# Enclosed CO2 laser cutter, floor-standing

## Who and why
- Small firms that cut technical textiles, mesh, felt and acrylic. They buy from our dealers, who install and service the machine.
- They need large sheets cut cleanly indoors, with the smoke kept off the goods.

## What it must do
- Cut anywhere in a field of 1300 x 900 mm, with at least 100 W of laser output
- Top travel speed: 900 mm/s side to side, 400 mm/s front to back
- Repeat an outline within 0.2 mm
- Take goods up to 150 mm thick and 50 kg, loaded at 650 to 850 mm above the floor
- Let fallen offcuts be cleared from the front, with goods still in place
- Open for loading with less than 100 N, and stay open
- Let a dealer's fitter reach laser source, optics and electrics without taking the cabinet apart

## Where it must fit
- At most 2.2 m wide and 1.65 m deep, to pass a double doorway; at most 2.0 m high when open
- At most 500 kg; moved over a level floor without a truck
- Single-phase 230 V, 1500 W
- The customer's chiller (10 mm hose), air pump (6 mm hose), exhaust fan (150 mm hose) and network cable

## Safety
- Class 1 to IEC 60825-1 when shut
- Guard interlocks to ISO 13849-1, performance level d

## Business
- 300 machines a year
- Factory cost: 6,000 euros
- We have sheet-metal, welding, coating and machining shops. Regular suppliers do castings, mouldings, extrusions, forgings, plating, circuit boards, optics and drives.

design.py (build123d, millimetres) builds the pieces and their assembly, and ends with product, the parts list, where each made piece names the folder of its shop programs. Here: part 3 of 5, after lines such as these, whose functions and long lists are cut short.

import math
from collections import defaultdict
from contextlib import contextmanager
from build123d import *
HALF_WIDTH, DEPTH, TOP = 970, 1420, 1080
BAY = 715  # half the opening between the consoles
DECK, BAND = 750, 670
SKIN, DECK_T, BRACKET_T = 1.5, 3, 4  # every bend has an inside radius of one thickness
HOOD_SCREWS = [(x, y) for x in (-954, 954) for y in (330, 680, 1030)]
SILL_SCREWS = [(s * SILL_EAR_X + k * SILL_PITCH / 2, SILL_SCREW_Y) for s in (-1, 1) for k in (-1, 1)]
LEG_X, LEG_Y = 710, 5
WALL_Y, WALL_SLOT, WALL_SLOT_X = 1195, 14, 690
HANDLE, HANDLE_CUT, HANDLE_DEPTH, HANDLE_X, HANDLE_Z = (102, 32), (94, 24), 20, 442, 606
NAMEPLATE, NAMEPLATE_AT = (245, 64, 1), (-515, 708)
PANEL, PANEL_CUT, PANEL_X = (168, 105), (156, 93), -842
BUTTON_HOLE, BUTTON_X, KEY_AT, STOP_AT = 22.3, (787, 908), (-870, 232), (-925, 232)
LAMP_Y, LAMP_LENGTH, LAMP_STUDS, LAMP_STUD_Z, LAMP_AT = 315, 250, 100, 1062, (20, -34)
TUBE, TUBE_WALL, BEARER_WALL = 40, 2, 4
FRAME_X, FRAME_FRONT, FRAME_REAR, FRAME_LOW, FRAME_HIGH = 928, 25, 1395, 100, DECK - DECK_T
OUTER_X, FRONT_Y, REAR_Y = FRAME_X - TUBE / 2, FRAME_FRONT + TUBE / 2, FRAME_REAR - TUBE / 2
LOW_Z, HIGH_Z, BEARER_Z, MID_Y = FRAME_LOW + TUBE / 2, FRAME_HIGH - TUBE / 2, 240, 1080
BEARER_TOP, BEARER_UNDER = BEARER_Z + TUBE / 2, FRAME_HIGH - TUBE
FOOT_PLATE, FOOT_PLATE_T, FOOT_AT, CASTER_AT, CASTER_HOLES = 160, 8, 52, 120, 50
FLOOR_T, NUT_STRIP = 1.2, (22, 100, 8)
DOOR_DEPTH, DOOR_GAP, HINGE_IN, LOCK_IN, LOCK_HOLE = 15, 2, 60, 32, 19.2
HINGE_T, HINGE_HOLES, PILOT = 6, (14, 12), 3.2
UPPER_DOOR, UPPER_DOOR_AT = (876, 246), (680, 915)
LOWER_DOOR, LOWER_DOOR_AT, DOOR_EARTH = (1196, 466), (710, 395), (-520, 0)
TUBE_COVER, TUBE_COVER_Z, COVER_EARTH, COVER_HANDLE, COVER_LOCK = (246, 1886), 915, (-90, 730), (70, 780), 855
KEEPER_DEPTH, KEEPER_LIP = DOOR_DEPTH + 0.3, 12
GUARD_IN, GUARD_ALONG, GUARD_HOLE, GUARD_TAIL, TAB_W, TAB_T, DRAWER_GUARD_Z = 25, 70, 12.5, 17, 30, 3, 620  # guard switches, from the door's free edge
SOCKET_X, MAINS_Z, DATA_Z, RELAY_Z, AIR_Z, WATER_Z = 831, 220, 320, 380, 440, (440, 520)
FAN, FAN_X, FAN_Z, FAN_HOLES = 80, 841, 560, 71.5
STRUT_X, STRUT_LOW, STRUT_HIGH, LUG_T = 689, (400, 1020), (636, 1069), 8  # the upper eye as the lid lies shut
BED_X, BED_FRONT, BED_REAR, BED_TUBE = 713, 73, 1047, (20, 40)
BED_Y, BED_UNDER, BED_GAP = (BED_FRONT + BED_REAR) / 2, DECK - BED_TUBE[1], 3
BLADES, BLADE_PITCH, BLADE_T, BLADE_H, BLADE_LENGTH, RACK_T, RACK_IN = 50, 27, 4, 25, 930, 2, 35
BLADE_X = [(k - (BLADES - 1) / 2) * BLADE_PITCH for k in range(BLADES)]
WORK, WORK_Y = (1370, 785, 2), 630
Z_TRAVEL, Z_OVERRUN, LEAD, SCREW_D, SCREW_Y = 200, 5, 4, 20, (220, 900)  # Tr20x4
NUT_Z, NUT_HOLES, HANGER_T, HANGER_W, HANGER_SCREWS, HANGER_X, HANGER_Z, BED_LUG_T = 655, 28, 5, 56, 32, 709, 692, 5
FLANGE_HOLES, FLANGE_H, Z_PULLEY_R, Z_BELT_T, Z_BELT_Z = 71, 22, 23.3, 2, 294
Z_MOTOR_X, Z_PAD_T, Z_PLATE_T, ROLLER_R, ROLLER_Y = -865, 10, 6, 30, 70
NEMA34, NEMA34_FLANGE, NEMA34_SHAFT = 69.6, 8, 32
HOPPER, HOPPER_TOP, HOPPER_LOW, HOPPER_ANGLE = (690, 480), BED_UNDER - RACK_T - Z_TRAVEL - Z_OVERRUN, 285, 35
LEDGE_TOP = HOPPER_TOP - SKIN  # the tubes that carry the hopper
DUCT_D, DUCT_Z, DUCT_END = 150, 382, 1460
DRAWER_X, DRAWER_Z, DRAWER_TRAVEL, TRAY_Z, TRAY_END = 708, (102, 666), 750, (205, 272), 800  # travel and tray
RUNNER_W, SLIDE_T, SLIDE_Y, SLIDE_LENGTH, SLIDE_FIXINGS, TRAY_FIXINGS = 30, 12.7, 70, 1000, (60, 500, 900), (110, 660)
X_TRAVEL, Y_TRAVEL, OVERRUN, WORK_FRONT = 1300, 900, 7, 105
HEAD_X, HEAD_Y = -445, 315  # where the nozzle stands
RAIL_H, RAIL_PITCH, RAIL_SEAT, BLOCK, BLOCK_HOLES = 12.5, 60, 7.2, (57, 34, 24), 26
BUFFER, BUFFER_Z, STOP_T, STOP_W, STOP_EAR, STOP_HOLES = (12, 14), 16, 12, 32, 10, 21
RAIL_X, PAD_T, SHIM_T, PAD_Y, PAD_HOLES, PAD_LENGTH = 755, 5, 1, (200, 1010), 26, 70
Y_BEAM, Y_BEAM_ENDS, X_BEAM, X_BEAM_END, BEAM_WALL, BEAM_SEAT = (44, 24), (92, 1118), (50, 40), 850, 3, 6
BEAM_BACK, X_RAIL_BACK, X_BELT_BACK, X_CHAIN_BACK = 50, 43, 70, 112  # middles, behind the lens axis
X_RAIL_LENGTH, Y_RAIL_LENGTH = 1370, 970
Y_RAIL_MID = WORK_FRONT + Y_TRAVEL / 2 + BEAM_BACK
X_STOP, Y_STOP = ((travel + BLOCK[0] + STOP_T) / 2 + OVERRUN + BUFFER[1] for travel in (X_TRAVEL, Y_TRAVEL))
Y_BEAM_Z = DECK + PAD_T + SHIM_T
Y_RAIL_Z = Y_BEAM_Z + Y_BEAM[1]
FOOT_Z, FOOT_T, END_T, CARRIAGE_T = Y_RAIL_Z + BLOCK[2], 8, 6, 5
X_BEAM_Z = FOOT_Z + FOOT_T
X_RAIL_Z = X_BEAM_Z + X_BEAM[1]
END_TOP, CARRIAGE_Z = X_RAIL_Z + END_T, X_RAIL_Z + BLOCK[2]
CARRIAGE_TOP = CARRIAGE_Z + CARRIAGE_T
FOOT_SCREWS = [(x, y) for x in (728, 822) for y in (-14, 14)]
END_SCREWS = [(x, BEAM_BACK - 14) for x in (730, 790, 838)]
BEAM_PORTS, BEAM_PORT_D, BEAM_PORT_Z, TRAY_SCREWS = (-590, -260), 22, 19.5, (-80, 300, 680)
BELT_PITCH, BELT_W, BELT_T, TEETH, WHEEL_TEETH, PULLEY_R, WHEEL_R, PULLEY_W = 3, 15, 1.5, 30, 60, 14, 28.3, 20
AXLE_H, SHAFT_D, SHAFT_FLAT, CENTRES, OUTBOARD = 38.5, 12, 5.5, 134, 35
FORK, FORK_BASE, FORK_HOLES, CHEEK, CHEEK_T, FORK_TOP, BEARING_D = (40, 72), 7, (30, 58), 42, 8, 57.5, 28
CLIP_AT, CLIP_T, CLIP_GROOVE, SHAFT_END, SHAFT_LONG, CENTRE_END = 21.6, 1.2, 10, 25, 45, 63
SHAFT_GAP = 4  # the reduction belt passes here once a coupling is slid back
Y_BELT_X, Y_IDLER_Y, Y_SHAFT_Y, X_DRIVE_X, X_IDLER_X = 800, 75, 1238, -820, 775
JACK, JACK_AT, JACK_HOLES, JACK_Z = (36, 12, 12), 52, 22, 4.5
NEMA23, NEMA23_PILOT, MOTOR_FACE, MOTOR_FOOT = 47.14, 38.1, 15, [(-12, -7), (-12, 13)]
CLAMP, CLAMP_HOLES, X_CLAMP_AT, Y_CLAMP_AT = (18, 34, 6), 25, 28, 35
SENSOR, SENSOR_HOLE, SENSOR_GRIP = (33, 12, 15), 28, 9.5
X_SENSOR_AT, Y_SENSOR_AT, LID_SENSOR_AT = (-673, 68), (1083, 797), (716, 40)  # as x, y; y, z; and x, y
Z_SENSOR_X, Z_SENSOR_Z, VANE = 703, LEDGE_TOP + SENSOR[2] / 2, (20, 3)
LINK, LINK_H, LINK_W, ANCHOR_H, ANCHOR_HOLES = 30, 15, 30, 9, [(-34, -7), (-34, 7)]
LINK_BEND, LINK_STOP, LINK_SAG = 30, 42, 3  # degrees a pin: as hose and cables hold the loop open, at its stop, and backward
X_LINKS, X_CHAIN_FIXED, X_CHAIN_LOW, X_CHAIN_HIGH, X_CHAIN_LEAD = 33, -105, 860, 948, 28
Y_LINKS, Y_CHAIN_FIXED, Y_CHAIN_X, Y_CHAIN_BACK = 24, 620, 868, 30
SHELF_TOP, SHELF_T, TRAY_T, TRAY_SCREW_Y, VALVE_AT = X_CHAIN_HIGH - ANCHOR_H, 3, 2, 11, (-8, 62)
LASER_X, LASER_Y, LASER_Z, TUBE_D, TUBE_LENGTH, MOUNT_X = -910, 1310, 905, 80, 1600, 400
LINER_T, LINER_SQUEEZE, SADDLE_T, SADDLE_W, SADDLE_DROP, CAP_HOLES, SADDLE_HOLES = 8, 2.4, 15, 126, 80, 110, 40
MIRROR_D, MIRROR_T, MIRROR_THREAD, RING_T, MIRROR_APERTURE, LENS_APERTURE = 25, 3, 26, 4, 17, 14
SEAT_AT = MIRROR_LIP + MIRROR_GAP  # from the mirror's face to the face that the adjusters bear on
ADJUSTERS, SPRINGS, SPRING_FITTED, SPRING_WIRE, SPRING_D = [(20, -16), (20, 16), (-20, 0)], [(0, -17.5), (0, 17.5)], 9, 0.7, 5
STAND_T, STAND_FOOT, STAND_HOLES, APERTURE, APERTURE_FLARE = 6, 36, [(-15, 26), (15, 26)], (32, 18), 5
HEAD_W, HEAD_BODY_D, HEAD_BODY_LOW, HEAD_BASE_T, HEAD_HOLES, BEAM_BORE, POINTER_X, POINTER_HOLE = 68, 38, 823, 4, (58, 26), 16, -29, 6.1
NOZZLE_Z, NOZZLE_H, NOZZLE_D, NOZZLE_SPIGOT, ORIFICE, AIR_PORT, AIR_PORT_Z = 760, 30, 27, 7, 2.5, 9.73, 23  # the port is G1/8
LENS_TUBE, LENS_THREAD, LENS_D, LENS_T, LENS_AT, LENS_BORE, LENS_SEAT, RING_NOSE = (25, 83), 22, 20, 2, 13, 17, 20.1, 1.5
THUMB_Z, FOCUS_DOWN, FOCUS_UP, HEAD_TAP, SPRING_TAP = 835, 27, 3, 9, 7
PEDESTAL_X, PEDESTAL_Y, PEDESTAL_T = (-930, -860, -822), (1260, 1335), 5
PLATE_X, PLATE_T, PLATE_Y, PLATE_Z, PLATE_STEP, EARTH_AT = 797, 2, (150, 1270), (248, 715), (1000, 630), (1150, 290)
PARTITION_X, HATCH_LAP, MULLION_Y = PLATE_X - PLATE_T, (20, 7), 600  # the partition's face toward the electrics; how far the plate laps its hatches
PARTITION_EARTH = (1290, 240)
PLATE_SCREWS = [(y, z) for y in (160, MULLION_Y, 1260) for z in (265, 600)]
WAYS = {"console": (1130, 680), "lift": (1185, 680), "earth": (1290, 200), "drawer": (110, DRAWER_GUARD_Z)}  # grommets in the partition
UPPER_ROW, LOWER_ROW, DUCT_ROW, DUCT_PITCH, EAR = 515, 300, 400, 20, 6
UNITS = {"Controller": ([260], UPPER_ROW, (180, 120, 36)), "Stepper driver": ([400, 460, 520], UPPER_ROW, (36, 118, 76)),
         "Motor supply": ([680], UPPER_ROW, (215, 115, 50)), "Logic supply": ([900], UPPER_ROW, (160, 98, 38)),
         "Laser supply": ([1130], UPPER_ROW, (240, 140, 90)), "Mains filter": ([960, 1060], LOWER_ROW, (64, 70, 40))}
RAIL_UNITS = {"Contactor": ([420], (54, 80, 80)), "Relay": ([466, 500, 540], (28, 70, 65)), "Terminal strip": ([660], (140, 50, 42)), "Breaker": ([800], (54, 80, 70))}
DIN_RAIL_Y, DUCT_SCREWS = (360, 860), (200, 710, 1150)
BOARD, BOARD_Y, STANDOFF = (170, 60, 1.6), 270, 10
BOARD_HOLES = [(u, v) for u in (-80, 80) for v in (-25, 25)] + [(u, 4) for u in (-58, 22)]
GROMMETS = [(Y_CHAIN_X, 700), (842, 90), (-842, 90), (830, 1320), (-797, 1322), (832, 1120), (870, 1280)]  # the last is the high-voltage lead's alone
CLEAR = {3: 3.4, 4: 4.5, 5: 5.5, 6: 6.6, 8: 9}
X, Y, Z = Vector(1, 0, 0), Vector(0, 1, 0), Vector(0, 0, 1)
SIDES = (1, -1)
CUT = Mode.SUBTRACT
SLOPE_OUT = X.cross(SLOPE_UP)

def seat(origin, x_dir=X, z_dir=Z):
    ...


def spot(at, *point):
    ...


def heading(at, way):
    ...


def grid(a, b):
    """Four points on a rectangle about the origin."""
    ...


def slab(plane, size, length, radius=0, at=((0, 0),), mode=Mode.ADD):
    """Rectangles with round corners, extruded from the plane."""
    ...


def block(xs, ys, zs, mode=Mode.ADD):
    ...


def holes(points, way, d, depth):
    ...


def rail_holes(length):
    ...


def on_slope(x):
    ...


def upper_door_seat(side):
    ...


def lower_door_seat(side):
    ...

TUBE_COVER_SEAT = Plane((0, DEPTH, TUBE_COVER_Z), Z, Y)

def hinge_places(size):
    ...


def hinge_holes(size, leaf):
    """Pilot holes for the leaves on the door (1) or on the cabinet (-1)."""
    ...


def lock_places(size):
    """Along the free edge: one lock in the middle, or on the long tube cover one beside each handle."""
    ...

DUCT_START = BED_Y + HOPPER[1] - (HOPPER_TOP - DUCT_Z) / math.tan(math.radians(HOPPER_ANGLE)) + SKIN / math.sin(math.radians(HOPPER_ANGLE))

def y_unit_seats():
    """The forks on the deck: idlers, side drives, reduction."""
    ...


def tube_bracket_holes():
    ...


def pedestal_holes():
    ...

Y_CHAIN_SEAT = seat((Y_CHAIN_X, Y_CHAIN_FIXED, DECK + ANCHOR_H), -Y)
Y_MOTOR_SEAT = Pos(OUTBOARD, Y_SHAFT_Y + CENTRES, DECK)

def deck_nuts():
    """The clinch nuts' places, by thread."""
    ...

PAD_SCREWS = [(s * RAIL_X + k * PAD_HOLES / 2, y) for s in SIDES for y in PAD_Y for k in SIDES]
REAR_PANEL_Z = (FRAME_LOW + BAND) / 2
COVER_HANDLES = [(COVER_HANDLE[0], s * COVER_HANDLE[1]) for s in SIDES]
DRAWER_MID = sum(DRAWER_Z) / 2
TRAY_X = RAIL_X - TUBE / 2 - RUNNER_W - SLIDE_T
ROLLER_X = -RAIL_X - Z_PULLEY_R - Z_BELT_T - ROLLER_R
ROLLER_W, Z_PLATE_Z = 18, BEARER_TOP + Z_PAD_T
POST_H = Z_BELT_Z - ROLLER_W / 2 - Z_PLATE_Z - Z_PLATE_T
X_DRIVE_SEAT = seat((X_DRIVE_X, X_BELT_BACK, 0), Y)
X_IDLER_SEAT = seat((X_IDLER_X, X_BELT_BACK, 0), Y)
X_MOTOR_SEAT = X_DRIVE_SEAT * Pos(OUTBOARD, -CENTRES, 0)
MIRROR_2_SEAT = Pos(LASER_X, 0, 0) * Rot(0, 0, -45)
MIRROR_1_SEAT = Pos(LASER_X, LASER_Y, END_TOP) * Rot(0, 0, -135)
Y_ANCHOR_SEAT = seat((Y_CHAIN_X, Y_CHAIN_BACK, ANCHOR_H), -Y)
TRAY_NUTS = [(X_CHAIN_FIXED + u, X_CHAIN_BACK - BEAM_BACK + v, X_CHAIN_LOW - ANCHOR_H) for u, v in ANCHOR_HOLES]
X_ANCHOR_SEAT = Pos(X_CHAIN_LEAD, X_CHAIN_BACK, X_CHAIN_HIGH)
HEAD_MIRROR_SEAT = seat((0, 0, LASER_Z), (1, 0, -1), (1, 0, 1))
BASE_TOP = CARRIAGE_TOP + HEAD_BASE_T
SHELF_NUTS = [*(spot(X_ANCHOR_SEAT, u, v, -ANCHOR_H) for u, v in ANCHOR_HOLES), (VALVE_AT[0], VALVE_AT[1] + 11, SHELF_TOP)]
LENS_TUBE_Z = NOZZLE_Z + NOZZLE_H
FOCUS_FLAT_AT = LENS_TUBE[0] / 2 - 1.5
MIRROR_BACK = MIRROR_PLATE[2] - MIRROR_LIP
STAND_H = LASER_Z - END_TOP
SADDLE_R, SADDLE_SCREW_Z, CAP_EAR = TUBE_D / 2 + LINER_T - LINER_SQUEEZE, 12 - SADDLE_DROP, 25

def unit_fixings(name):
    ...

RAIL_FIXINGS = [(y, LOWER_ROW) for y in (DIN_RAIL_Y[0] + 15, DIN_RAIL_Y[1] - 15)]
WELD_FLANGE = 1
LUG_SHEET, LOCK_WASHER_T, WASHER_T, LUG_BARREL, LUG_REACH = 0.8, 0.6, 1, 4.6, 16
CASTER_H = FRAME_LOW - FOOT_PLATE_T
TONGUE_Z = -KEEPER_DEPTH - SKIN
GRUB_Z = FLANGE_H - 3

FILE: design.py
def wiring_duct():
    start, end = PLATE_Y[0] + 20, PLATE_Y[1] - 20
    with BuildPart() as part:
        block((start, end), (-20, 20), (0, 45))
        block((start, end), (-18.5, 18.5), (2, 46), CUT)
        slab(Plane.XY.offset(8), (8, 42), 38, at=[(y, 0) for y in range(start + 10, end, DUCT_PITCH)], mode=CUT)
        holes([(y, 0, 0) for y in DUCT_SCREWS], Z, CLEAR[4], 2)
    return part.part


def work_sheet():
    with BuildPart() as part:
        slab(Plane.XY, WORK[:2], WORK[2])
    return part.part


# Assembly: each call gives a copy its place, its body, its joins and its step

places, bodies, joins, stack = defaultdict(list), defaultdict(list, frame=[]), [], [[]]
joints, couples, loops, stops = [], [], [], []
HERE = Location()


def numbers(v):
    return [round(c, 4) for c in v]


def copy(piece, at, body="frame"):
    places[piece].append(at)
    bodies[body].append(name := f"{piece}-{len(places[piece])}")
    return name


def step(names, *moves, **more):
    """moves: the way out from its place."""
    how = {"path": [numbers(m) for m in moves]} if moves[1:] else {"from": numbers(moves[0].normalized()), "travel": round(moves[0].length, 1)} if moves else {}
    stack[-1].append({"put": names, **how, **more})


def put(piece, at, *moves, body="frame", **held):
    """held: for each kind of join, the copies that it is joined to."""
    name = copy(piece, at, body)
    joins.extend([name, other, kind] for kind, others in held.items() for other in others)
    step([name], *moves)
    return name


def wind(piece, at, body="frame", how="wound"):
    stack[-1].append({"put": [name := copy(piece, at, body)], "in_place": how})
    return name


def screws(piece, points, way, body="frame", travel=30, onward=()):
    """points: where the heads bear; way: the side that they come from."""
    names = [copy(piece, Plane(origin=p, z_dir=way).location, body) for p in points]
    step(names, way * travel, *onward)
    return names


@contextmanager
def bench(name, *moves, **more):
    """What is put inside is built aside, and goes in as one."""
    stack.append([])
    yield
    steps = stack.pop()
    stack[0].append({"group": name, "steps": steps})
    step(["@" + name], *moves, **more)


def joint(name, kind, on, at, axis, **more):
    joints.append({"name": name, "type": kind, "on": on, "moves": name, "at": numbers(at), "axis": numbers(axis), **more})


def hand(side):
    return "right" if side > 0 else "left"


def put_clinch_nuts(d, points, way, sheet, body="frame", onward=()):
    """points: on the face that they are pressed into; way: out of that face."""
    names = screws(f"Clinch nut M{d}", points, way, body, 15, onward)
    joins.extend([name, sheet, "press"] for name in names)


def put_bearer(piece, side, z, face, strips):
    """face: the way that its drilled face looks. The strips slide in from its front end."""
    start = FRAME_FRONT + TUBE
    with bench(f"{hand(side)} {piece.lower()}", -side * X * 60 if z < HIGH_Z else Z * 60):
        tube = put(piece, seat((side * RAIL_X, start, z), face, Y))
        for y in sorted(strips, reverse=True):
            put("Nut strip", seat((side * RAIL_X, y, z + face.Z * (TUBE / 2 - BEARER_WALL)), X, -face), -Y * (y - start + NUT_STRIP[1]), weld=[tube])  # one plug weld between its threads
    return tube


def weld(name, *others):
    joins.extend([name, other, "weld"] for other in others)


LOWER_DOORS = [(hand(s) + " lower door", piece, LOWER_DOOR, lower_door_seat(s).location, f"{hand(s).title()} leg-1") for s, piece in zip(SIDES, ("Lower door", "Lift door"))]
HOOD_DOORS = [(hand(s) + " upper door", "Upper door", UPPER_DOOR, upper_door_seat(s).location, f"{hand(s).title()} wall-1") for s in SIDES]
HOOD_DOORS.append(("tube cover", "Tube cover", TUBE_COVER, TUBE_COVER_SEAT.location, "Rear wall-1"))

# Guard switches, each on the face of its door or drawer; the electrics' door opens no way to the beam, and has its key only
GUARDS = {body: at * Pos(size[0] / 2 - GUARD_IN, GUARD_ALONG, 0) for body, _, size, at, _ in LOWER_DOORS[1:] + HOOD_DOORS}
GUARDS["drawer"] = seat((DRAWER_X - GUARD_IN, LEG_Y, DRAWER_GUARD_Z), X, -Y)

# Earth points: the sheet, its body, and the lug's seat, whose -y points along the wire
EARTHS = {"frame": ("Partition-1", "frame", seat((PARTITION_X, *PARTITION_EARTH), Z, X)),
          "hood": ("Bay wall-1", "frame", seat((870, WALL_Y + SKIN + WELD_FLANGE, 830), -X, Y)),
          "cover": ("Tube cover-1", "tube cover", seat(TUBE_COVER_SEAT.from_local_coords((*COVER_EARTH, -SKIN)), Z, -Y)),
          **{hand(s): (piece + "-1", body, seat(spot(at, *DOOR_EARTH, -SKIN), -s * Z, -s * X)) for s, (body, piece, _, at, _) in zip(SIDES, LOWER_DOORS)}}


def put_earth_stud(place):
    sheet, body, at = EARTHS[place]
    if place != "hood":
        put("Earth stud", at * Pos(0, 0, -SKIN), heading(at, -Z) * 15, body=body, press=[sheet])
    else:
        put("Weld stud", at * Pos(0, 0, -WELD_FLANGE), heading(at, Z) * 15, body=body, weld=[sheet])


def put_earth_lug(at, body="frame"):
    for piece, lift in (("Lock washer", 0), ("Earth lug", LOCK_WASHER_T), ("Nut M5", LOCK_WASHER_T + LUG_SHEET)):
        put(piece, at * Pos(0, 0, lift), heading(at, Z) * 15, body=body)


def put_earth(place):
    _, body, at = EARTHS[place]
    put_earth_stud(place)
    put_earth_lug(at, body)


def build_frame():
    start = FRAME_FRONT + TUBE
    low = [put("Long tube", seat((-FRAME_X, FRONT_Y, LOW_Z), Y, X))]
    sills = [put("Cross tube", seat((s * OUTER_X, start, LOW_Z), X, Y), Z * 60, weld=low) for s in SIDES]
    low.append(put("Long tube", seat((-FRAME_X, REAR_Y, LOW_Z), Y, X), Y * 60, weld=sills))
    corners = [(1, 0, 90), (-1, 0, 0), (1, 1, 180), (-1, 1, 270)]
    feet = [Location((s * FRAME_X, (FRAME_FRONT, FRAME_REAR)[k], CASTER_H), (0, 0, turn)) for s, k, turn in corners]
    for at, (s, k, _) in zip(feet, corners):
        put("Foot plate", at, -Z * 40, weld=[low[k], sills[s < 0]])
    floor = put("Floor", Pos(0, (FRAME_FRONT + FRAME_REAR) / 2, FRAME_LOW + TUBE), Z * 30, weld=sills)
    posts = {(x, k): put("Post", Pos(x, y, FRAME_LOW + TUBE), Z * 60, weld=[low[k]]) for k, y in enumerate((FRONT_Y, REAR_Y)) for x in (-OUTER_X, -RAIL_X, RAIL_X, OUTER_X)}
    with bench("partition", Z * 650):
        partition = put("Partition", HERE)
        put_clinch_nuts(5, [(PARTITION_X - SKIN, *p) for p in PLATE_SCREWS], -X, partition)
        put_earth_stud("frame")
    weld(partition, floor)
    high = [put(piece, seat((-FRAME_X, y, HIGH_Z), Z, X), Z * 60, weld=[partition, *(p for (_, n), p in posts.items() if n == k)]) for k, (piece, y) in enumerate((("Front tube", FRONT_Y), ("Rear tube", REAR_Y)))]
    mids, rails, tops = [], [], []
    for s in SIDES:
        lower = put_bearer("Screw bearer", s, BEARER_Z, Z, SCREW_Y if s > 0 else (*SCREW_Y, BED_Y))
        weld(lower, posts[s * RAIL_X, 0], posts[s * RAIL_X, 1])
        mids.append(put("Mid post", Pos(s * RAIL_X, MID_Y, BEARER_TOP), Z * 60, weld=[lower]))
        rails.append(put_bearer("Rail bearer", s, HIGH_Z, -Z, SCREW_Y))
        weld(rails[-1], *high, mids[-1])
        put("Runner tube", seat((s * (RAIL_X - TUBE / 2 - RUNNER_W / 2), SLIDE_Y, BEARER_Z), -s * X, Y), -s * X * 60, weld=[lower])
        tops.append(put("Cross tube", seat((s * OUTER_X, start, HIGH_Z), X, Y), Z * 60, weld=high))
    across = lambda y, z: seat((TUBE / 2 - RAIL_X, y, z), Y, X)
    ledge = LEDGE_TOP - TUBE / 2
    front = put("Bay tube", across(FRONT_Y, ledge), -Y * 60, weld=[posts[s * RAIL_X, 0] for s in SIDES])
    rear = put("Bay tube", across(MID_Y, ledge), Y * 60, weld=mids)
    slope = lambda turn, half: Location((0, BED_Y, HOPPER_TOP), (0, 0, turn)) * Pos(0, half, 0) * Rot(HOPPER_ANGLE, 0, 0)
    with bench("hopper", Z * 60, Y * 60, Z * 450):
        back = put("Hopper rear", slope(0, HOPPER[1]))
        cheeks = [put("Hopper side", slope(-90 * s, HOPPER[0]), s * X * 60, weld=[back]) for s in SIDES]
        nose = put("Hopper front", slope(180, HOPPER[1]), -Y * 60, weld=cheeks)
    weld(nose, front)
    weld(back, rear)
    put("Duct", Pos(0, DUCT_START, DUCT_Z), Y * 700, weld=[back])
    put("Bay tube", across(MID_Y, HIGH_Z), Z * 60, weld=rails)
    for s in SIDES:
        put(hand(s).title() + " leg", HERE, Z * 680, weld=[posts[s * OUTER_X, 0], posts[s * OUTER_X, 1], sills[s < 0]])
    put("Switch tab", GUARDS["drawer"] * Pos(0, 0, -KEEPER_DEPTH - TAB_T), -X * 60, weld=["Right leg-1"])
    put("Rear panel", seat((0, DEPTH - LEG_Y, REAR_PANEL_Z), -X, Y), Y * 100, weld=["Right leg-1", "Left leg-1"])
    with bench("deck", Z * 120):
        deck = put("Deck", HERE)
        for d, points in deck_nuts().items():
            for s in SIDES:
                put_clinch_nuts(d, [p - Z * DECK_T for p in map(Vector, points) if s * p.X > 0], -Z, deck, onward=(-s * X * 60,))
    weld(deck, *high, *tops, *rails, partition)
    for s in SIDES:
        for y in PAD_Y:
            put("Rail pad", Pos(s * RAIL_X, y, DECK), Z * 40, weld=[deck])
    for door in LOWER_DOORS:
        put_keeper(*door)
    for k, at in enumerate(feet, 1):
        swivel, body = at * Pos(CASTER_AT, CASTER_AT, 0), f"caster {k}"
        step([copy("Caster plate", swivel), copy("Caster", swivel, body)], -Z * 40)
        joint(body, "hinge", "frame", spot(swivel, 0, 0, -10), Z)
        screws("Screw M8x12", [spot(at, CASTER_AT + u, CASTER_AT + v, -3) for u, v in grid(CASTER_HOLES, CASTER_HOLES)], -Z, travel=110)
        with bench(f"foot {k}", -Z * 60):
            put("Levelling foot", at * Pos(FOOT_AT, FOOT_AT, -CASTER_H))
            put("Nut M16", at * Pos(FOOT_AT, FOOT_AT, -14.8), Z * 80)


keepers = {}


def put_keeper(body, piece, size, at, wall):
    """One at each lock, and one in the middle for the guard switch."""
    for v in sorted({0, *lock_places(size)}):
        keepers[body, v] = put("Keeper", at * Pos(size[0] / 2, v, 0), heading(at, -Z) * 5, heading(at, -X) * 60, weld=[wall])

def put_guard_switch(body, tab=SKIN, *onward):
    at, out = GUARDS[body], heading(GUARDS[body], Z)
    put("Guard switch", at * Pos(0, 0, -KEEPER_DEPTH), out * 50)
    screws("Guard nut", [spot(at, 0, 0, -KEEPER_DEPTH - tab)], -out, travel=25, onward=onward)


def put_guard_magnet(body, sheet):
    put("Door magnet", GUARDS[body] * seat((0, 0, -SKIN), X, -Z), heading(GUARDS[body], -Z) * 30, body=body, glue=[sheet])


def put_pulley(piece, at, flat, body, *moves):
    name = put(piece, at, *moves, body=body)
    return name, lambda: screws("Set screw M4x6", [spot(at, flat + 6, 0, 0)], heading(at, X), body)


def build_lift():
    # The belt is endless: it is laid in slack first, and each screw's foot steps into its loop
    band, pulleys = wind("Lift belt", Pos(0, 0, Z_BELT_Z), how="threaded"), []
    for k, (s, y) in enumerate((s, y) for s in SIDES for y in SCREW_Y):
        at, body = Location((s * RAIL_X, y, 0), (0, 0, 90 - 90 * s)), f"lift screw {k + 1}"
        with bench(body, s * X * 100, -Z * 90, s * X * 200):
            screw = put("Lead screw", at, body=body)
            nut_copy = put("Lead nut", at, Z * 80, body="z")
            put("Nut hanger", at, Z * 80, body="z")
            screws("Screw M5x16", [spot(at, u, v, NUT_Z - 8) for u, v in grid(NUT_HOLES, NUT_HOLES)], -Z, "z")
            wheel, lock = put_pulley("Lift pulley", at * Pos(0, 0, Z_BELT_Z), SCREW_D / 2 - 0.5, body, -Z * 60)
            lock()
            for z, way in ((BEARER_TOP, Z), (BEARER_UNDER, -Z)):
                end = at * seat((0, 0, z), X, way)
                step([copy("Flange bearing housing", end), copy("Flange bearing insert", end, body)], -way * 40)
                screws("Set screw M4x6", [spot(end, SCREW_D / 2 + 5.5, 0, GRUB_Z)], s * X, body)
        for z, way in ((BEARER_TOP + 8, Z), (BEARER_UNDER - 8, -Z)):
            screws("Screw M8x20", [spot(at, 0, j * FLANGE_HOLES / 2, z) for j in SIDES], way, travel=22, onward=(s * X * 60, Z * (FAN_Z - z)))
        joint(body, "hinge", "frame", spot(at, 0, 0, Z_BELT_Z), Z)
        couples.append({"follows": body, "drive": "z", "ratio": -360 / LEAD, "between": [screw, nut_copy], "unit": True})
        pulleys.append(wheel)
    at, top = Pos(Z_MOTOR_X, BED_Y, Z_PLATE_Z), Z_PLATE_Z + Z_PLATE_T
    put("Lift pad", Pos(-RAIL_X, BED_Y, BEARER_TOP), Z * 30)
    with bench("lift motor", -X * 250):
        put("Lift plate", at)
        step([copy("Z motor stator", at), copy("Z motor rotor", at, "z motor")], -Z * 60)
        for piece, z, way, travel in (("Screw M5x20", -NEMA34_FLANGE, -Z, 100), ("Washer M5", Z_PLATE_T, Z, 30), ("Nut M5", Z_PLATE_T + WASHER_T, Z, 30)):
            screws(piece, [spot(at, u, v, z) for u, v in grid(NEMA34, NEMA34)], way, travel=travel)
        wheel, lock = put_pulley("Lift motor pulley", Pos(Z_MOTOR_X, BED_Y, Z_BELT_Z), 6.5, "z motor", Z * 40)
        lock()
        for s in SIDES:
            post, body = Pos(ROLLER_X, BED_Y + s * ROLLER_Y, top), f"{'rear' if s > 0 else 'front'} roller"
            put("Roller post", post, Z * 30)
            step([copy("Roller core", post * Pos(0, 0, POST_H)), copy("Roller shell", post * Pos(0, 0, POST_H), body)], Z * 30)
            screws("Screw M8x45", [spot(post, 0, 0, POST_H + ROLLER_W)], Z, travel=55)
            screws("Nut M8", [spot(post, 0, 0, -Z_PLATE_T)], -Z, travel=90)
            joint(body, "hinge", "frame", spot(post, 0, 0, POST_H + ROLLER_W / 2), Z)
    screws("Screw M8x30", [(-RAIL_X, BED_Y + s * FLANGE_HOLES / 2, top) for s in SIDES], Z, travel=35, onward=(X * 50,))
    joint("z motor", "hinge", "frame", (Z_MOTOR_X, BED_Y, Z_BELT_Z), Z)
    couples.append({"follows": "z motor", "drive": "lift screw 3", "between": [wheel, pulleys[2]], "belt": band})
    couples.extend({"follows": body, "drive": "z motor", "between": [f"Roller shell-{k}", wheel], "belt": band, "crossed": True} for k, body in enumerate(("rear roller", "front roller"), 1))
    for s in SIDES:  # the right one sees the vane, the left one the bed's rear rail at the bottom
        put_sensor("Home sensor", seat((s * Z_SENSOR_X, MID_Y - SENSOR_HOLE, LEDGE_TOP), Y), "Screw M3x14")
    middle = DECK - BED_TUBE[1] / 2
    with bench("bed", Z * 300):
        front = put("Bed rail", seat((-BED_X, BED_FRONT + BED_TUBE[0] / 2, middle), Y, X), body="z")
        sides = [put("Bed side", seat((s * (BED_X - BED_TUBE[0] / 2), BED_FRONT + BED_TUBE[0], middle), X, Y), Z * 60, body="z", weld=[front]) for s in SIDES]
        rear = put("Bed rail", seat((-BED_X, BED_REAR - BED_TUBE[0] / 2, middle), Y, X), Y * 60, body="z", weld=sides)
        for s, side in zip(SIDES, sides):
            for y in SCREW_Y:
                put("Bed lug", seat((s * (HANGER_X - BED_LUG_T), y, HANGER_Z), s * Y, s * X), -Z * 40, body="z", weld=[side])
        for y, turn, rail in ((BED_FRONT, 0, front), (BED_REAR, 180, rear)):
            put("Blade rack", Location((0, y, BED_UNDER), (0, 0, turn)), -Z * 60, body="z", weld=[rail])
        put("Bed vane", Pos(Z_SENSOR_X, BED_REAR, 0), -Z * 40, body="z", weld=[rear])
    for s in SIDES:
        screws("Screw M5x10", [(s * (HANGER_X - BED_LUG_T), y + k * HANGER_SCREWS / 2, HANGER_Z) for y in SCREW_Y for k in SIDES], -s * X, "z", 40)
    blades = [copy("Blade", seat((x, BED_Y + BLADE_LENGTH / 2, DECK - BLADE_H), X, -Y), "z") for x in BLADE_X]
    step(blades, Z * 28, -Y * 1100)
    joins.extend([blade, f"Blade rack-{k}", "rests"] for blade in blades for k in (1, 2))
    joint("z", "slide", "frame", (0, BED_Y, DECK), Z, range=[-Z_TRAVEL - Z_OVERRUN, Z_OVERRUN])


def put_sensor(piece, at, screw, body="frame", travel=30):
    up = heading(at, Z)
    put(piece, at, up * travel, body=body)
    screws(screw, [spot(at, SENSOR_HOLE, 0, SENSOR_GRIP)], up, body, travel)


RANGES = {"x": [s * (X_TRAVEL / 2 + OVERRUN) - HEAD_X for s in (-1, 1)], "y": [WORK_FRONT - OVERRUN - HEAD_Y, WORK_FRONT + Y_TRAVEL + OVERRUN - HEAD_Y]}


def put_guide(piece, at, length, reach, block_at, body, carried):
    """The rail, its block, and a buffer at each end of the carried axis."""
    put(piece, at, Z * 30, body=body)
    screws("Screw M4x16", [spot(at, x, 0, RAIL_SEAT) for x in rail_holes(length)], Z, body)
    runner = put("Guide block", block_at, heading(at, X) * ((spot(at, length / 2 + 35, 0, 0) - block_at.position).length), body=carried)
    for s, limit in zip(SIDES, RANGES[carried][::-1]):
        end = at * seat((s * reach, 0, 0), s * X)
        with bench(f"stop {len(places['Stop block']) + 1}", Z * 30):
            put("Stop block", end, body=body)
            stops.append({"joint": carried, "at": limit, "between": [runner, *screws("Buffer", [spot(end, -STOP_T / 2, 0, BUFFER_Z)], heading(end, -X), body)]})
        screws("Screw M4x16", [spot(end, 0, k * STOP_HOLES / 2, STOP_EAR) for k in SIDES], Z, body)


def put_fork(name, at, shaft_piece, wheel_piece, carrier, body, way_in=Z * 40, outboard=False):
    """A fork with its two bearings, its shaft and a pulley, which lies between its cheeks or outboard."""
    along, axle = heading(at, X), at * seat((0, 0, AXLE_H), Z, X)

    def put_bearing(s):
        """Pressed on from the shaft's nearer end, by a sleeve that bears on both rings, with the shaft's other end on the anvil."""
        end = at * seat((s * FORK[0] / 2, 0, AXLE_H), Z, s * X)
        step([outer := copy("Bearing outer ring", end, carrier), inner := copy("Bearing inner ring", end, body)], s * along * 60)
        joins.append([shaft_copy, inner, "press"])
        put("Clip 10", at * seat((s * (CLIP_AT + 0.05), 0, AXLE_H), -Z, s * X), Z * 30, body=body, snap=[shaft_copy])
        return outer

    with bench(name, way_in):
        fork = put("Pulley fork", at, body=carrier)
        if not outboard:
            wheel, lock = put_pulley(wheel_piece, axle, SHAFT_FLAT, body, Z * 60)
        with bench(f"{name} spindle", along * 100):
            shaft_copy = put(shaft_piece, axle, body=body)
            first = put_bearing(1)
        second = put_bearing(-1)  # a horseshoe spacer backs the cheeks while the outer rings go in
        joins.extend([outer, fork, "press"] for outer in (first, second))
        if outboard:
            wheel, lock = put_pulley(wheel_piece, axle * Pos(0, 0, OUTBOARD), SHAFT_FLAT, body, along * 45)
        lock()
    screws("Screw M5x12", [spot(at, u, v, FORK_BASE) for u, v in grid(*FORK_HOLES)], Z, carrier, 70)
    return wheel, shaft_copy


JACK_LENGTH = 30


def put_jack(at, body):
    back = heading(at, Y)
    with bench(f"jack {len(places['Jack block']) + 1}", Z * 20):
        put("Jack block", at * Pos(0, JACK_AT, 0), body=body)
        screws("Thin nut M4", [spot(at, 0, JACK_AT + JACK[1] / 2, JACK_Z)], back, body)
        screws("Jack screw", [spot(at, 0, FORK[1] / 2 + JACK_LENGTH, JACK_Z)], back, body, 35)
    screws("Screw M4x20" if body == "frame" else "Screw M4x16", [spot(at, s * JACK_HOLES / 2, JACK_AT, JACK[2]) for s in SIDES], Z, body, 22)


def put_motor(axis, at, carrier):
    """Bracket, stepper and pulley; at: in the belt's plane, under the motor's axis."""
    along, body = heading(at, X), axis.lower() + " motor"
    put("Motor bracket", at, Z * 30, body=carrier)
    screws("Screw M5x10", [spot(at, *p, BRACKET_T) for p in MOTOR_FOOT], Z, carrier, 15)
    face = at * seat((MOTOR_FACE, 0, AXLE_H), Z, -X)
    step([copy(axis + " motor stator", face, carrier), copy(axis + " motor rotor", face, body)], along * 30)
    screws("Screw M4x10", [spot(face, u, v, -5) for u, v in grid(NEMA23, NEMA23)], along, carrier, 85)
    wheel, lock = put_pulley("Motor pulley", at * seat((0, 0, AXLE_H), Z, -X), 3.5, body, -along * 25)
    lock()
    joint(body, "hinge", carrier, face.position, along)
    return wheel


def build_y_axis():
    idlers, drives, middle = y_unit_seats()
    for s in SIDES:
        for y in PAD_Y:
            put("Rail shim", Pos(s * RAIL_X, y, DECK + PAD_T), Z * 20)
        put("Y beam", seat((s * RAIL_X, Y_RAIL_MID, Y_BEAM_Z), Y), Z * 40)
        for piece, z in (("Washer M5", BEAM_WALL), ("Screw M5x10", BEAM_WALL + WASHER_T)):
            screws(piece, [(x, y, Y_BEAM_Z + z) for x, y in PAD_SCREWS if s * x > 0], Z, travel=35)
        put_guide("Y rail", seat((s * RAIL_X, Y_RAIL_MID, Y_RAIL_Z), Y), Y_RAIL_LENGTH, Y_STOP, seat((s * RAIL_X, HEAD_Y + BEAM_BACK, Y_RAIL_Z), Y), "frame", "y")
    put_sensor("Home sensor", seat((RAIL_X - Y_BEAM[0] / 2, *Y_SENSOR_AT), -Z, -X), "Screw M3x14")  # the guide block passes its side
    wheel, centre = put_fork("y reduction", middle, "Centre shaft", "Belt wheel", "frame", "y shaft", outboard=True)
    pinion = put_motor("Y", Y_MOTOR_SEAT, "frame")
    band = wind("Reduction belt", seat((OUTBOARD, Y_SHAFT_Y, DECK + AXLE_H), Y, X))
    joint("y shaft", "hinge", "frame", (0, Y_SHAFT_Y, DECK + AXLE_H), X)
    couples.append({"follows": "y motor", "drive": "y shaft", "between": [pinion, wheel], "belt": band})
    wheels = []
    for s, idler, drive in zip(SIDES, idlers, drives):
        body, on_axle = f"{hand(s)} y idler", lambda x: seat((s * x, Y_SHAFT_Y, DECK + AXLE_H), Z, s * X)
        near = put("Coupling", on_axle(CENTRE_END + SHAFT_GAP / 2), s * X * 30, body="y shaft", clamp=[centre])
        half = put("Half shaft", on_axle(CENTRE_END + SHAFT_GAP), s * X * 30, body="y shaft", clamp=[near])
        far = put("Coupling", on_axle(Y_BELT_X - SHAFT_LONG - SHAFT_GAP / 2), s * X * 30, body="y shaft", clamp=[half])
        driven, stub = put_fork(f"{hand(s)} y drive", drive, "Drive shaft", "Pulley", "frame", "y shaft", s * X * 25)
        joins.append([stub, far, "clamp"])
        wheels.append((body, driven, put_fork(body, idler, "Idler shaft", "Pulley", "frame", body)[0]))
        put_jack(idler, "frame")
        joint(body, "hinge", "frame", spot(idler, 0, 0, AXLE_H), X)
    return wheels


def on_gantry(at):
    return Pos(0, HEAD_Y, END_TOP) * at


def build_gantry(y_wheels):
    middle, turn_rate = HEAD_Y + BEAM_BACK, 360 / (TEETH * BELT_PITCH)
    belts = [wind("Y belt", seat((s * Y_BELT_X, Y_IDLER_Y, DECK + AXLE_H), Y, X), how="threaded") for s in SIDES]
    with bench("gantry", Z * 100):
        beam = put("X beam", Pos(0, middle, X_BEAM_Z), body="y")
        for x in BEAM_PORTS:
            put("Beam grommet", seat((x, middle + X_BEAM[0] / 2, X_BEAM_Z + BEAM_PORT_Z), X, Y), Y * 20, body="y", snap=[beam])
        for s in SIDES:
            put("Gantry foot", Location((s * RAIL_X, middle, FOOT_Z), (0, 0, 90 - 90 * s)), -Z * 30, body="y")
            screws("Screw M5x16", [(s * x, middle + y, FOOT_Z) for x, y in FOOT_SCREWS], -Z, "y")
        put_guide("X rail", Pos(0, HEAD_Y + X_RAIL_BACK, X_RAIL_Z), X_RAIL_LENGTH, X_STOP, Pos(HEAD_X, HEAD_Y + X_RAIL_BACK, X_RAIL_Z), "y", "x")
        tray = put("Chain tray", Pos(0, middle, 0), Y * 40, body="y")
        put_clinch_nuts(4, [(x, middle + y, z - TRAY_T) for x, y, z in TRAY_NUTS], -Z, tray, "y")
        screws("Screw M4x8", [(x, middle + TRAY_SCREW_Y, X_BEAM_Z - TRAY_T) for x in TRAY_SCREWS], -Z, "y")
    for s, band, (body, driven, idle) in zip(SIDES, belts, y_wheels):
        screws("Screw M4x12", [(s * RAIL_X + u, middle + v, X_BEAM_Z) for u, v in grid(BLOCK_HOLES, BLOCK_HOLES)], Z, "y", 60)
        jaws = [put("Y belt clamp", seat((s * Y_BELT_X, middle + k * Y_CLAMP_AT, FOOT_Z - BELT_T), Y, -Z), -Z * 5, s * X * 50, body="y") for k in SIDES]
        screws("Screw M4x16", [(s * Y_BELT_X + u, middle + v, X_BEAM_Z) for u, v in grid(CLAMP_HOLES, 2 * Y_CLAMP_AT)], Z, "y")
        couples.append({"follows": body, "drive": "y shaft", "between": [idle, driven], "belt": band})
    couples.insert(0, {"follows": "y shaft", "drive": "y", "ratio": -turn_rate, "between": [driven, jaws[0]], "belt": band})
    for s, piece in ((1, "Idler plate"), (-1, "Drive plate")):
        put(piece, Pos(0, HEAD_Y, X_RAIL_Z), Z * 30, body="y")
        screws("Screw M5x12", [(s * x, HEAD_Y + y, END_TOP) for x, y in END_SCREWS], Z, "y")
    drive, idler = on_gantry(X_DRIVE_SEAT), on_gantry(X_IDLER_SEAT)
    driven, _ = put_fork("x drive", drive, "Drive shaft", "Pulley", "y", "x shaft")
    wheel, lock = put_pulley("Belt wheel", drive * seat((OUTBOARD, 0, AXLE_H), Z, X), SHAFT_FLAT, "x shaft", Y * 30)
    lock()
    pinion = put_motor("X", on_gantry(X_MOTOR_SEAT), "y")
    short = wind("Reduction belt", seat(spot(drive, OUTBOARD, 0, AXLE_H), X, -Y), "y")
    idle, _ = put_fork("x idler", idler, "Idler shaft", "Pulley", "y", "x idler")
    put_jack(idler, "y")
    put_sensor("Home sensor", on_gantry(seat((*X_SENSOR_AT, -END_T), -X)), "Screw M3x16", "y")  # the guide block passes its side
    build_head()
    band = wind("X belt", seat(spot(drive, 0, 0, AXLE_H), X, -Y), "y", "threaded")
    clamps = [put("X belt clamp", Pos(HEAD_X + s * X_CLAMP_AT, HEAD_Y + X_BELT_BACK, CARRIAGE_TOP + BELT_T), Z * 8, s * X * 40, body="x") for s in SIDES]
    screws("Screw M4x12", [(HEAD_X + u, HEAD_Y + X_BELT_BACK + v, CARRIAGE_TOP + BELT_T + CLAMP[2]) for u, v in grid(2 * X_CLAMP_AT, CLAMP_HOLES)], Z, "x", 60)
    put("Air valve", valve := Pos(HEAD_X + VALVE_AT[0], HEAD_Y + VALVE_AT[1], SHELF_TOP), Z * 30, body="x")
    screws("Screw M4x10", [spot(valve, 0, 11, 4)], Z, "x")
    joints.insert(0, {"name": "y", "type": "slide", "on": "frame", "moves": "y", "at": [0, middle, FOOT_Z], "axis": [0, 1, 0], "range": RANGES["y"]})
    joints.insert(1, {"name": "x", "type": "slide", "on": "y", "moves": "x", "at": [HEAD_X, HEAD_Y + X_RAIL_BACK, CARRIAGE_Z], "axis": [1, 0, 0], "range": RANGES["x"]})
    joint("x shaft", "hinge", "y", spot(drive, 0, 0, AXLE_H), Y)
    joint("x idler", "hinge", "y", spot(idler, 0, 0, AXLE_H), Y)
    couples.extend([{"follows": "x shaft", "drive": "x", "ratio": -turn_rate, "between": [driven, clamps[0]], "belt": band},
                    {"follows": "x idler", "drive": "x shaft", "between": [idle, driven], "belt": band},
                    {"follows": "x motor", "drive": "x shaft", "between": [pinion, wheel], "belt": short}])


def put_mirror(at, body):
    """Two springs draw the plate onto three adjusters, each with a lock nut."""
    back = heading(at, Z)
    put("Mirror plate", at, back * 30, body=body)
    put("Mirror", at, back * 30, body=body)
    put("Mirror ring", at * Pos(0, 0, MIRROR_T), back * 30, body=body)
    screws("Thin nut M4", [spot(at, *p, MIRROR_BACK) for p in ADJUSTERS], back, body)
    screws("Adjuster", [spot(at, *p, ADJUSTER_LENGTH - SEAT_AT) for p in ADJUSTERS], back, body)
    screws("Mirror spring", [spot(at, *p, MIRROR_BACK) for p in SPRINGS], back, body)
    screws("Screw M3x25", [spot(at, *p, MIRROR_BACK + SPRING_FITTED) for p in SPRINGS], back, body)


ADJUSTER_LENGTH, THUMB_LENGTH = 18, 12


def build_head():
    at = Pos(HEAD_X, HEAD_Y, 0)
    with bench("head", Z * 150):
        holder = put("Head body", at, body="x")
        put("Pointer", at * Pos(POINTER_X, 0, 835), -Z * 30, body="x", glue=[holder])
        put("Carriage", at * Pos(0, 0, CARRIAGE_Z), Z * 30, body="x")
        corner = put("Mirror block", at, Z * 30, body="x")
        put("Lead bush", at * Pos(POINTER_X, 0, BASE_TOP), Z * 15, body="x", press=[corner])
        screws("Screw M4x16", [spot(at, u, v, BASE_TOP) for u, v in grid(*HEAD_HOLES)], Z, "x")
        put_mirror(at * HEAD_MIRROR_SEAT, "x")
        put("Lens tube", at * Pos(0, 0, LENS_TUBE_Z), -Z * 60, body="focus")
        screws("Thumb screw", [spot(at, 0, -FOCUS_FLAT_AT - THUMB_LENGTH, THUMB_Z)], -Y, "x")
        put("Lens", at * Pos(0, 0, LENS_TUBE_Z + LENS_AT), -Z * 30, body="focus")
        put("Lens ring", at * Pos(0, 0, LENS_TUBE_Z + LENS_AT - RING_NOSE - RING_T), -Z * 30, body="focus")
        put("Nozzle", at * Pos(0, 0, NOZZLE_Z), -Z * 30, body="focus")
        screws("Air fitting", [spot(at, NOZZLE_D / 2, 0, NOZZLE_Z + AIR_PORT_Z)], X, "focus")
    screws("Screw M4x10", [spot(at, s * BLOCK_HOLES / 2, X_RAIL_BACK + BLOCK_HOLES / 2, CARRIAGE_TOP) for s in SIDES], Z, "x")
    with bench("chain bracket", Z * 30):
        shelf = put("Chain bracket", at, body="x")
        put_clinch_nuts(4, [spot(at, *p) - Z * SHELF_T for p in SHELF_NUTS], -Z, shelf, "x")
    screws("Screw M4x12", [spot(at, s * BLOCK_HOLES / 2, X_RAIL_BACK - BLOCK_HOLES / 2, CARRIAGE_TOP + SHELF_T) for s in SIDES], Z, "x")
    joint("focus", "slide", "x", spot(at, 0, 0, THUMB_Z), Z, range=[-FOCUS_DOWN, FOCUS_UP], after={"z": -40}, holds_by=["Thumb screw-1", "Lens tube-1"])


def build_optics():
    put("Mirror pedestal", HERE, Z * 30)
    screws("Screw M5x10", [(*p, DECK + PEDESTAL_T) for p in pedestal_holes()], Z)
    for k, (at, body) in enumerate(((MIRROR_1_SEAT, "frame"), (on_gantry(MIRROR_2_SEAT), "y"))):
        with bench(f"mirror {k + 1}", Z * 30):
            put("Mirror stand", at, body=body)
            put_mirror(at * seat((0, 0, STAND_H), X, -Y), body)
        screws("Screw M5x12", [spot(at, *p, STAND_T) for p in STAND_HOLES], Z, body)
    along = lambda x: seat((x, LASER_Y, LASER_Z), Z, X)
    for s in SIDES:
        put("Tube bracket", Pos(s * MOUNT_X, LASER_Y, DECK), Z * 50)
        screws("Screw M5x10", [(s * MOUNT_X + u, LASER_Y + v, DECK + BRACKET_T) for u, v in tube_bracket_holes()], Z)
        put("Tube saddle", Pos(s * MOUNT_X, LASER_Y, LASER_Z), -X * 30)
        screws("Screw M5x12", [(s * MOUNT_X + SADDLE_T / 2 + BRACKET_T, LASER_Y + k * SADDLE_HOLES / 2, LASER_Z + SADDLE_SCREW_Z) for k in SIDES], X)
    with bench("laser tube", Z * 100):
        tube = put("Laser tube", along(0))
        for s in SIDES:
            joins.append([wind("Tube liner", along(s * MOUNT_X - SADDLE_T / 2)), tube, "glue"])
        put("Anode cap", along(TUBE_LENGTH / 2), X * 50, press=[tube])
    for s in SIDES:
        put("Tube cap", Pos(s * MOUNT_X, LASER_Y, LASER_Z), Z * 60, clamp=[f"Tube liner-{1 + (s < 0)}"])
        screws("Screw M5x35", [(s * MOUNT_X, LASER_Y + k * CAP_HOLES / 2, LASER_Z + CAP_EAR) for k in SIDES], Z, travel=40)


def chain_headings(links, run, rise):
    """The slope of each link when the far pin lies run along and rise above the fixed one: flat, round the loop, straight back."""
    slopes = lambda start, turn: [min(max((k + 1 - start) * LINK_BEND, 0), turn) for k in range(links)]
    miss = lambda *q: [LINK * sum(f(math.radians(h)) for h in slopes(*q)) - goal for f, goal in ((math.cos, run), (math.sin, rise))]
    start, turn, e = (run / LINK + links) / 2 - 2.5, 181, 1e-4
    for _ in range(30):
        (u, v), (us, vs), (ut, vt) = miss(start, turn), miss(start + e, turn), miss(start, turn + e)
        a, b, c, d = (us - u) / e, (ut - u) / e, (vs - v) / e, (vt - v) / e
        start, turn = start - (u * d - v * b) / (a * d - b * c), turn - (a * v - c * u) / (a * d - b * c)
    return slopes(start, turn)


# Each chain: its links, the pin that closes its loop, its ends, the fixed end's body, and the sense of the travel
CHAINS = {"x": (X_LINKS, 0, Pos(X_CHAIN_FIXED, HEAD_Y + X_CHAIN_BACK, X_CHAIN_LOW), Pos(HEAD_X, HEAD_Y, 0) * X_ANCHOR_SEAT, "y", 1),
          "y": (Y_LINKS, Y_LINKS, Y_CHAIN_SEAT, on_gantry(Y_ANCHOR_SEAT), "frame", -1)}
chain_links = {}


def chain_bends(axis, moved=0):
    """The angle at each pin, from the fixed end."""
    links, _, fixed, moving, _, sense = CHAINS[axis]
    end = spot(fixed.inverse(), *moving.position)
    slopes = chain_headings(links, end.X + sense * moved, end.Z)
    return [b - a for a, b in zip([0] + slopes, slopes + [180])]


def build_chains():
    for axis, (links, closing, fixed, moving, carrier, _) in CHAINS.items():
        for piece, at, body in (("Chain anchor", fixed, carrier), ("Chain driver", moving, axis)):
            put(piece, at, Z * 50, body=body)
            screws("Button screw M4x8", [spot(at, u, v, 2 - ANCHOR_H) for u, v in ANCHOR_HOLES], Z, body, 50)
        row, bends, pivot = [carrier, *(f"{axis} link {k + 1}" for k in range(links)), axis], chain_bends(axis), heading(fixed, -Y)
        at, pins, chain_links[axis] = fixed, [fixed.position], []
        for body, bend in zip(row[1:-1], bends):
            wind("Chain link", at := at * Rot(0, -bend, 0), body, "opened")
            chain_links[axis].append((body, at))
            pins.append((at := at * Pos(LINK, 0, 0)).position)
        for k in (*range(closing), *range(links, closing, -1)):
            on, body, way = (row[k], row[k + 1], pivot) if k < closing else (row[k + 1], row[k], -pivot)
            back = {0: 0, links: LINK_BEND}.get(k, LINK_SAG)  # the first link lies on the deck, and the driver pivots
            joint(body, "hinge", on, pins[k], way, range=[round(-back - bends[k], 2), round(LINK_STOP - bends[k], 2)], limp=True)
        loops.append({"between": row[closing:closing + 2], "at": numbers(pins[closing]), "axis": numbers(pivot)})


def put_switch(piece, at, nut_piece="Ring nut", travel=70):
    out = heading(at, Z)
    put(piece, at, out * 60)
    screws(nut_piece, [spot(at, 0, 0, -SKIN)], -out, travel=travel)


def build_electrics():
    for p in GROMMETS:
        put("Grommet", Pos(*p, DECK), Z * 20, snap=["Deck-1"])
    for p in WAYS.values():
        put("Partition grommet", seat((PARTITION_X, *p), Y, X), X * 20, snap=["Partition-1"])
    rear = lambda side, z, x=SOCKET_X: seat((side * x, DEPTH - LEG_Y, z), -X, Y)
    put("Mains inlet", rear(1, MAINS_Z), Y * 40, snap=["Right leg-1"])
    put_switch("Data socket", rear(1, DATA_Z), travel=150)
    put_switch("Relay socket", rear(1, RELAY_Z), travel=150)
    put_switch("Air bulkhead", rear(1, AIR_Z), "Port nut", 150)
    for z in WATER_Z:
        put_switch("Bulkhead", rear(-1, z), "Port nut", 150)
    put("Flow switch", rear(-1, WATER_Z[0]), -Y * 150, press=["Bulkhead-1"])  # held and sealed by its collet and O-ring
    put_earth_lug(EARTHS["frame"][2])
    put("Fan", rear(1, FAN_Z, FAN_X) * Pos(0, 0, -SKIN - 25), -Y * 140)
    screws("Tapping screw", [spot(rear(1, FAN_Z, FAN_X), *p) for p in grid(FAN_HOLES, FAN_HOLES)], Y)
    at = seat((PLATE_X, 0, 0), Y, X)
    with bench("electrical plate", X * 10, Z * (LOWER_DOOR_AT[1] - sum(PLATE_Z) / 2), X * 200):
        plate = put("Electrical plate", at)
        put("Earth stud", at * Pos(*EARTH_AT, -PLATE_T), -X * 20, press=[plate])
        put_earth_lug(at * Pos(*EARTH_AT, 0))
        posts = [(BOARD_Y + u, LOWER_ROW + v) for u, v in BOARD_HOLES]
        for p in posts:
            put("Standoff", at * Pos(*p, -PLATE_T), -X * 20, press=[plate])
        put("Interlock board", at * Pos(BOARD_Y, LOWER_ROW, STANDOFF - PLATE_T), X * 30)
        screws("Screw M3x6", [spot(at, *p, STANDOFF - PLATE_T + BOARD[2]) for p in posts], X)
        put("Wiring duct", at * Pos(0, DUCT_ROW, 0), X * 60)
        screws("Tapping screw", [spot(at, y, DUCT_ROW, 2) for y in DUCT_SCREWS], X, travel=60)
        rail = put("Mounting rail", at * Pos(0, LOWER_ROW, 0), X * 30)
        screws("Tapping screw", [spot(at, *p, 1) for p in RAIL_FIXINGS], X)
        for name, (ys, _) in RAIL_UNITS.items():
            for y in ys:
                put(name, at * Pos(y, LOWER_ROW, 0), X * 30, snap=[rail])
        for name, (ys, z, _) in UNITS.items():
            for y in ys:
                put(name, at * Pos(y, z, 0), X * 100)
            screws("Tapping screw", [spot(at, *p, 2) for p in unit_fixings(name)], X, travel=100)
    screws("Screw M5x8", [(PLATE_X, *p) for p in PLATE_SCREWS], X)
    put_sensor("Lid switch", Pos(*LID_SENSOR_AT, DECK), "Screw M3x12")


def build_drawer():
    put_guard_switch("drawer", TAB_T, -X * 60, -Y * 100)
    for s in SIDES:
        at = seat((s * (TRAY_X + SLIDE_T), SLIDE_Y, BEARER_Z), -s * X, -s * Z)
        step([copy("Slide outer member", at), copy("Slide inner member", at, "drawer")], -s * X * 30, -Y * (SLIDE_LENGTH + 100))
        screws("Tapping screw", [spot(at, 1.5, y, 0) for y in SLIDE_FIXINGS], -s * X)
    with bench("drawer", -Y * 850):
        at = seat((0, LEG_Y, DRAWER_MID), X, -Y)
        front = put("Drawer front", at, body="drawer")
        put("Drawer tray", HERE, Y * 40, body="drawer", weld=[front])
        for s in SIDES:
            put("Handle", at * Pos(s * HANDLE_X, HANDLE_Z - DRAWER_MID, 0), -Y * 30, body="drawer", snap=[front])
        put_guard_magnet("drawer", front)
    for s in SIDES:
        screws("Button screw M4x6", [(s * (TRAY_X - SKIN), SLIDE_Y + y, BEARER_Z) for y in TRAY_FIXINGS], -s * X, "drawer", onward=(Z * 90,))
    joint("drawer", "slide", "frame", (0, SLIDE_Y, BEARER_Z), -Y, range=[0, DRAWER_TRAVEL], holds_by=["Slide outer member-1", "Slide inner member-1"])
    put("Nameplate", seat((NAMEPLATE_AT[0], 0, NAMEPLATE_AT[1]), X, -Y), -Y * 20, glue=["Deck-1"])

def put_door(body, piece, size, at, wall, *onward):
    """onward: the way that the lock's inner parts take through the cabinet, mirrored for a left lock. A door without one gets its lock first, and is hooked over its keeper's lip."""
    out, cover = heading(at, Z), size == TUBE_COVER
    hook = {} if onward else {"turn": {"at": numbers(spot(at, size[0] / 2 - KEEPER_LIP, 0, TONGUE_Z)), "axis": numbers(heading(at, Y)), "angle": 0.8}}

    def put_lock(v):
        lock, tumbler = at * Pos(size[0] / 2 - LOCK_IN, v, 0), f"{body} {hand(v)} lock" if v else body + " lock"
        way = [Vector(-m.X, m.Y, m.Z) if v < 0 else m for m in onward]
        step(barrel := [copy("Lock body", lock, body), copy("Lock plug", lock, tumbler)], out * 40)
        put("Lock nut", lock * seat((0, 0, -SKIN), X, -Z), -out * 24, *way, body=body)
        tongue = put("Lock tongue", lock, -out * 24, *way, body=tumbler)
        put("Button screw M4x6", lock * seat((0, 0, TONGUE_Z - 3), X, -Z), -out * 24, *way, body=tumbler)
        return tumbler, lock.position, barrel, [tongue, keepers[body, v]]

    if body in GUARDS:
        put_guard_switch(body)
    with bench(body + " fitted out", *[heading(at, -X) * (KEEPER_LIP + 1)] * bool(hook), out * 60, **hook):
        leaf = put(piece, at, body=body)
        for place in (place for place, (_, carrier, _) in EARTHS.items() if carrier == body):
            put_earth(place)
        if body in GUARDS:
            put_guard_magnet(body, leaf)
        for p in COVER_HANDLES * cover:
            put("Handle", at * seat((*p, 0), Y), out * 30, body=body, snap=[leaf])
        if hook:
            locks = [put_lock(v) for v in lock_places(size)]
    kind = "Torque hinge" if cover else "Hinge"
    for p in hinge_places(size):
        step(hinge := [copy(kind + " fixed leaf", at * Pos(*p)), copy(kind + " door leaf", at * Pos(*p), body)], out * 30)
    for side, carrier in ((-1, "frame"), (1, body)):
        screws("Tapping screw", [spot(at, *p, 2.4) for p in hinge_holes(size, side)], out, carrier)
    if not hook:
        locks = [put_lock(v) for v in lock_places(size)]
    # The tube cover is hinged at its foot: four torque hinges of 2.5 N m hold its 7.5 N m at any angle
    joint(body, "hinge", "frame", spot(at, hinge_places(size)[0][0], 0, HINGE_T), heading(at, -Y), range=[0, 180], after={tumbler: 90 for tumbler, *_ in locks}, holds_by=hinge if cover else locks[0][-1])
    for tumbler, middle, barrel, _ in locks:
        joint(tumbler, "hinge", body, middle, out, range=[0, 90], holds_by=barrel)


def build_hood():
    """Welded, coated and fitted out on its own, then lowered over the axes."""
    with bench("hood", Z * 400):
        wall = put("Bay wall", HERE)
        sides = [put(hand(s).title() + " wall", HERE, s * X * 60, weld=[wall]) for s in SIDES]
        back = put("Rear wall", HERE, Y * 60, weld=sides)
        consoles = [put(hand(s).title() + " console", HERE, -Y * 40, Z * 60, weld=[side, back]) for s, side in zip(SIDES, sides)]
        for s, shell in zip(SIDES, consoles):
            put("Hinge bar", Pos(s * (BAY + SKIN + LUG_T / 2), 0, 0), s * X * 30, weld=[shell])
        put_earth("hood")
        put("Top cover", HERE, Z * 60, weld=[wall, back, *consoles])
        for door in HOOD_DOORS:
            put_keeper(*door)
        for s, shell in zip(SIDES, consoles):
            for k in SIDES:
                put("Lamp stud", seat((s * BAY, LAMP_Y + k * LAMP_STUDS / 2, LAMP_STUD_Z), Y, s * X), -s * X * 30, press=[shell])
            put("Work light", seat((s * (BAY + SKIN), LAMP_Y, LAMP_STUD_Z), s * X), s * X * 30)
            screws("Nut M4", [(s * (BAY + SKIN + 2), LAMP_Y + k * LAMP_STUDS / 2, LAMP_STUD_Z) for k in SIDES], s * X, travel=40)
        put("Control panel", on_slope(PANEL_X).location, SLOPE_OUT * 40, snap=[consoles[1]])
        put_switch("Key switch", Pos(*KEY_AT, TOP))
        put_switch("Emergency stop", Pos(*STOP_AT, TOP))
        for piece, x in zip(("Reset button", "Laser button"), BUTTON_X):
            put_switch(piece, on_slope(x).location)
    for s in SIDES:
        screws("Screw M5x8", [(x, y, DECK + SKIN) for x, y in HOOD_SCREWS if s * x > 0], Z, travel=60)
    screws("Screw M5x8", [(*p, DECK + SKIN) for p in SILL_SCREWS], Z, travel=60, onward=(Y * 60,))
    put_door(*HOOD_DOORS[-1], -Y * 150, X * (-LASER_X - COVER_LOCK) - Z * 110, -Y * 150, X * 150)
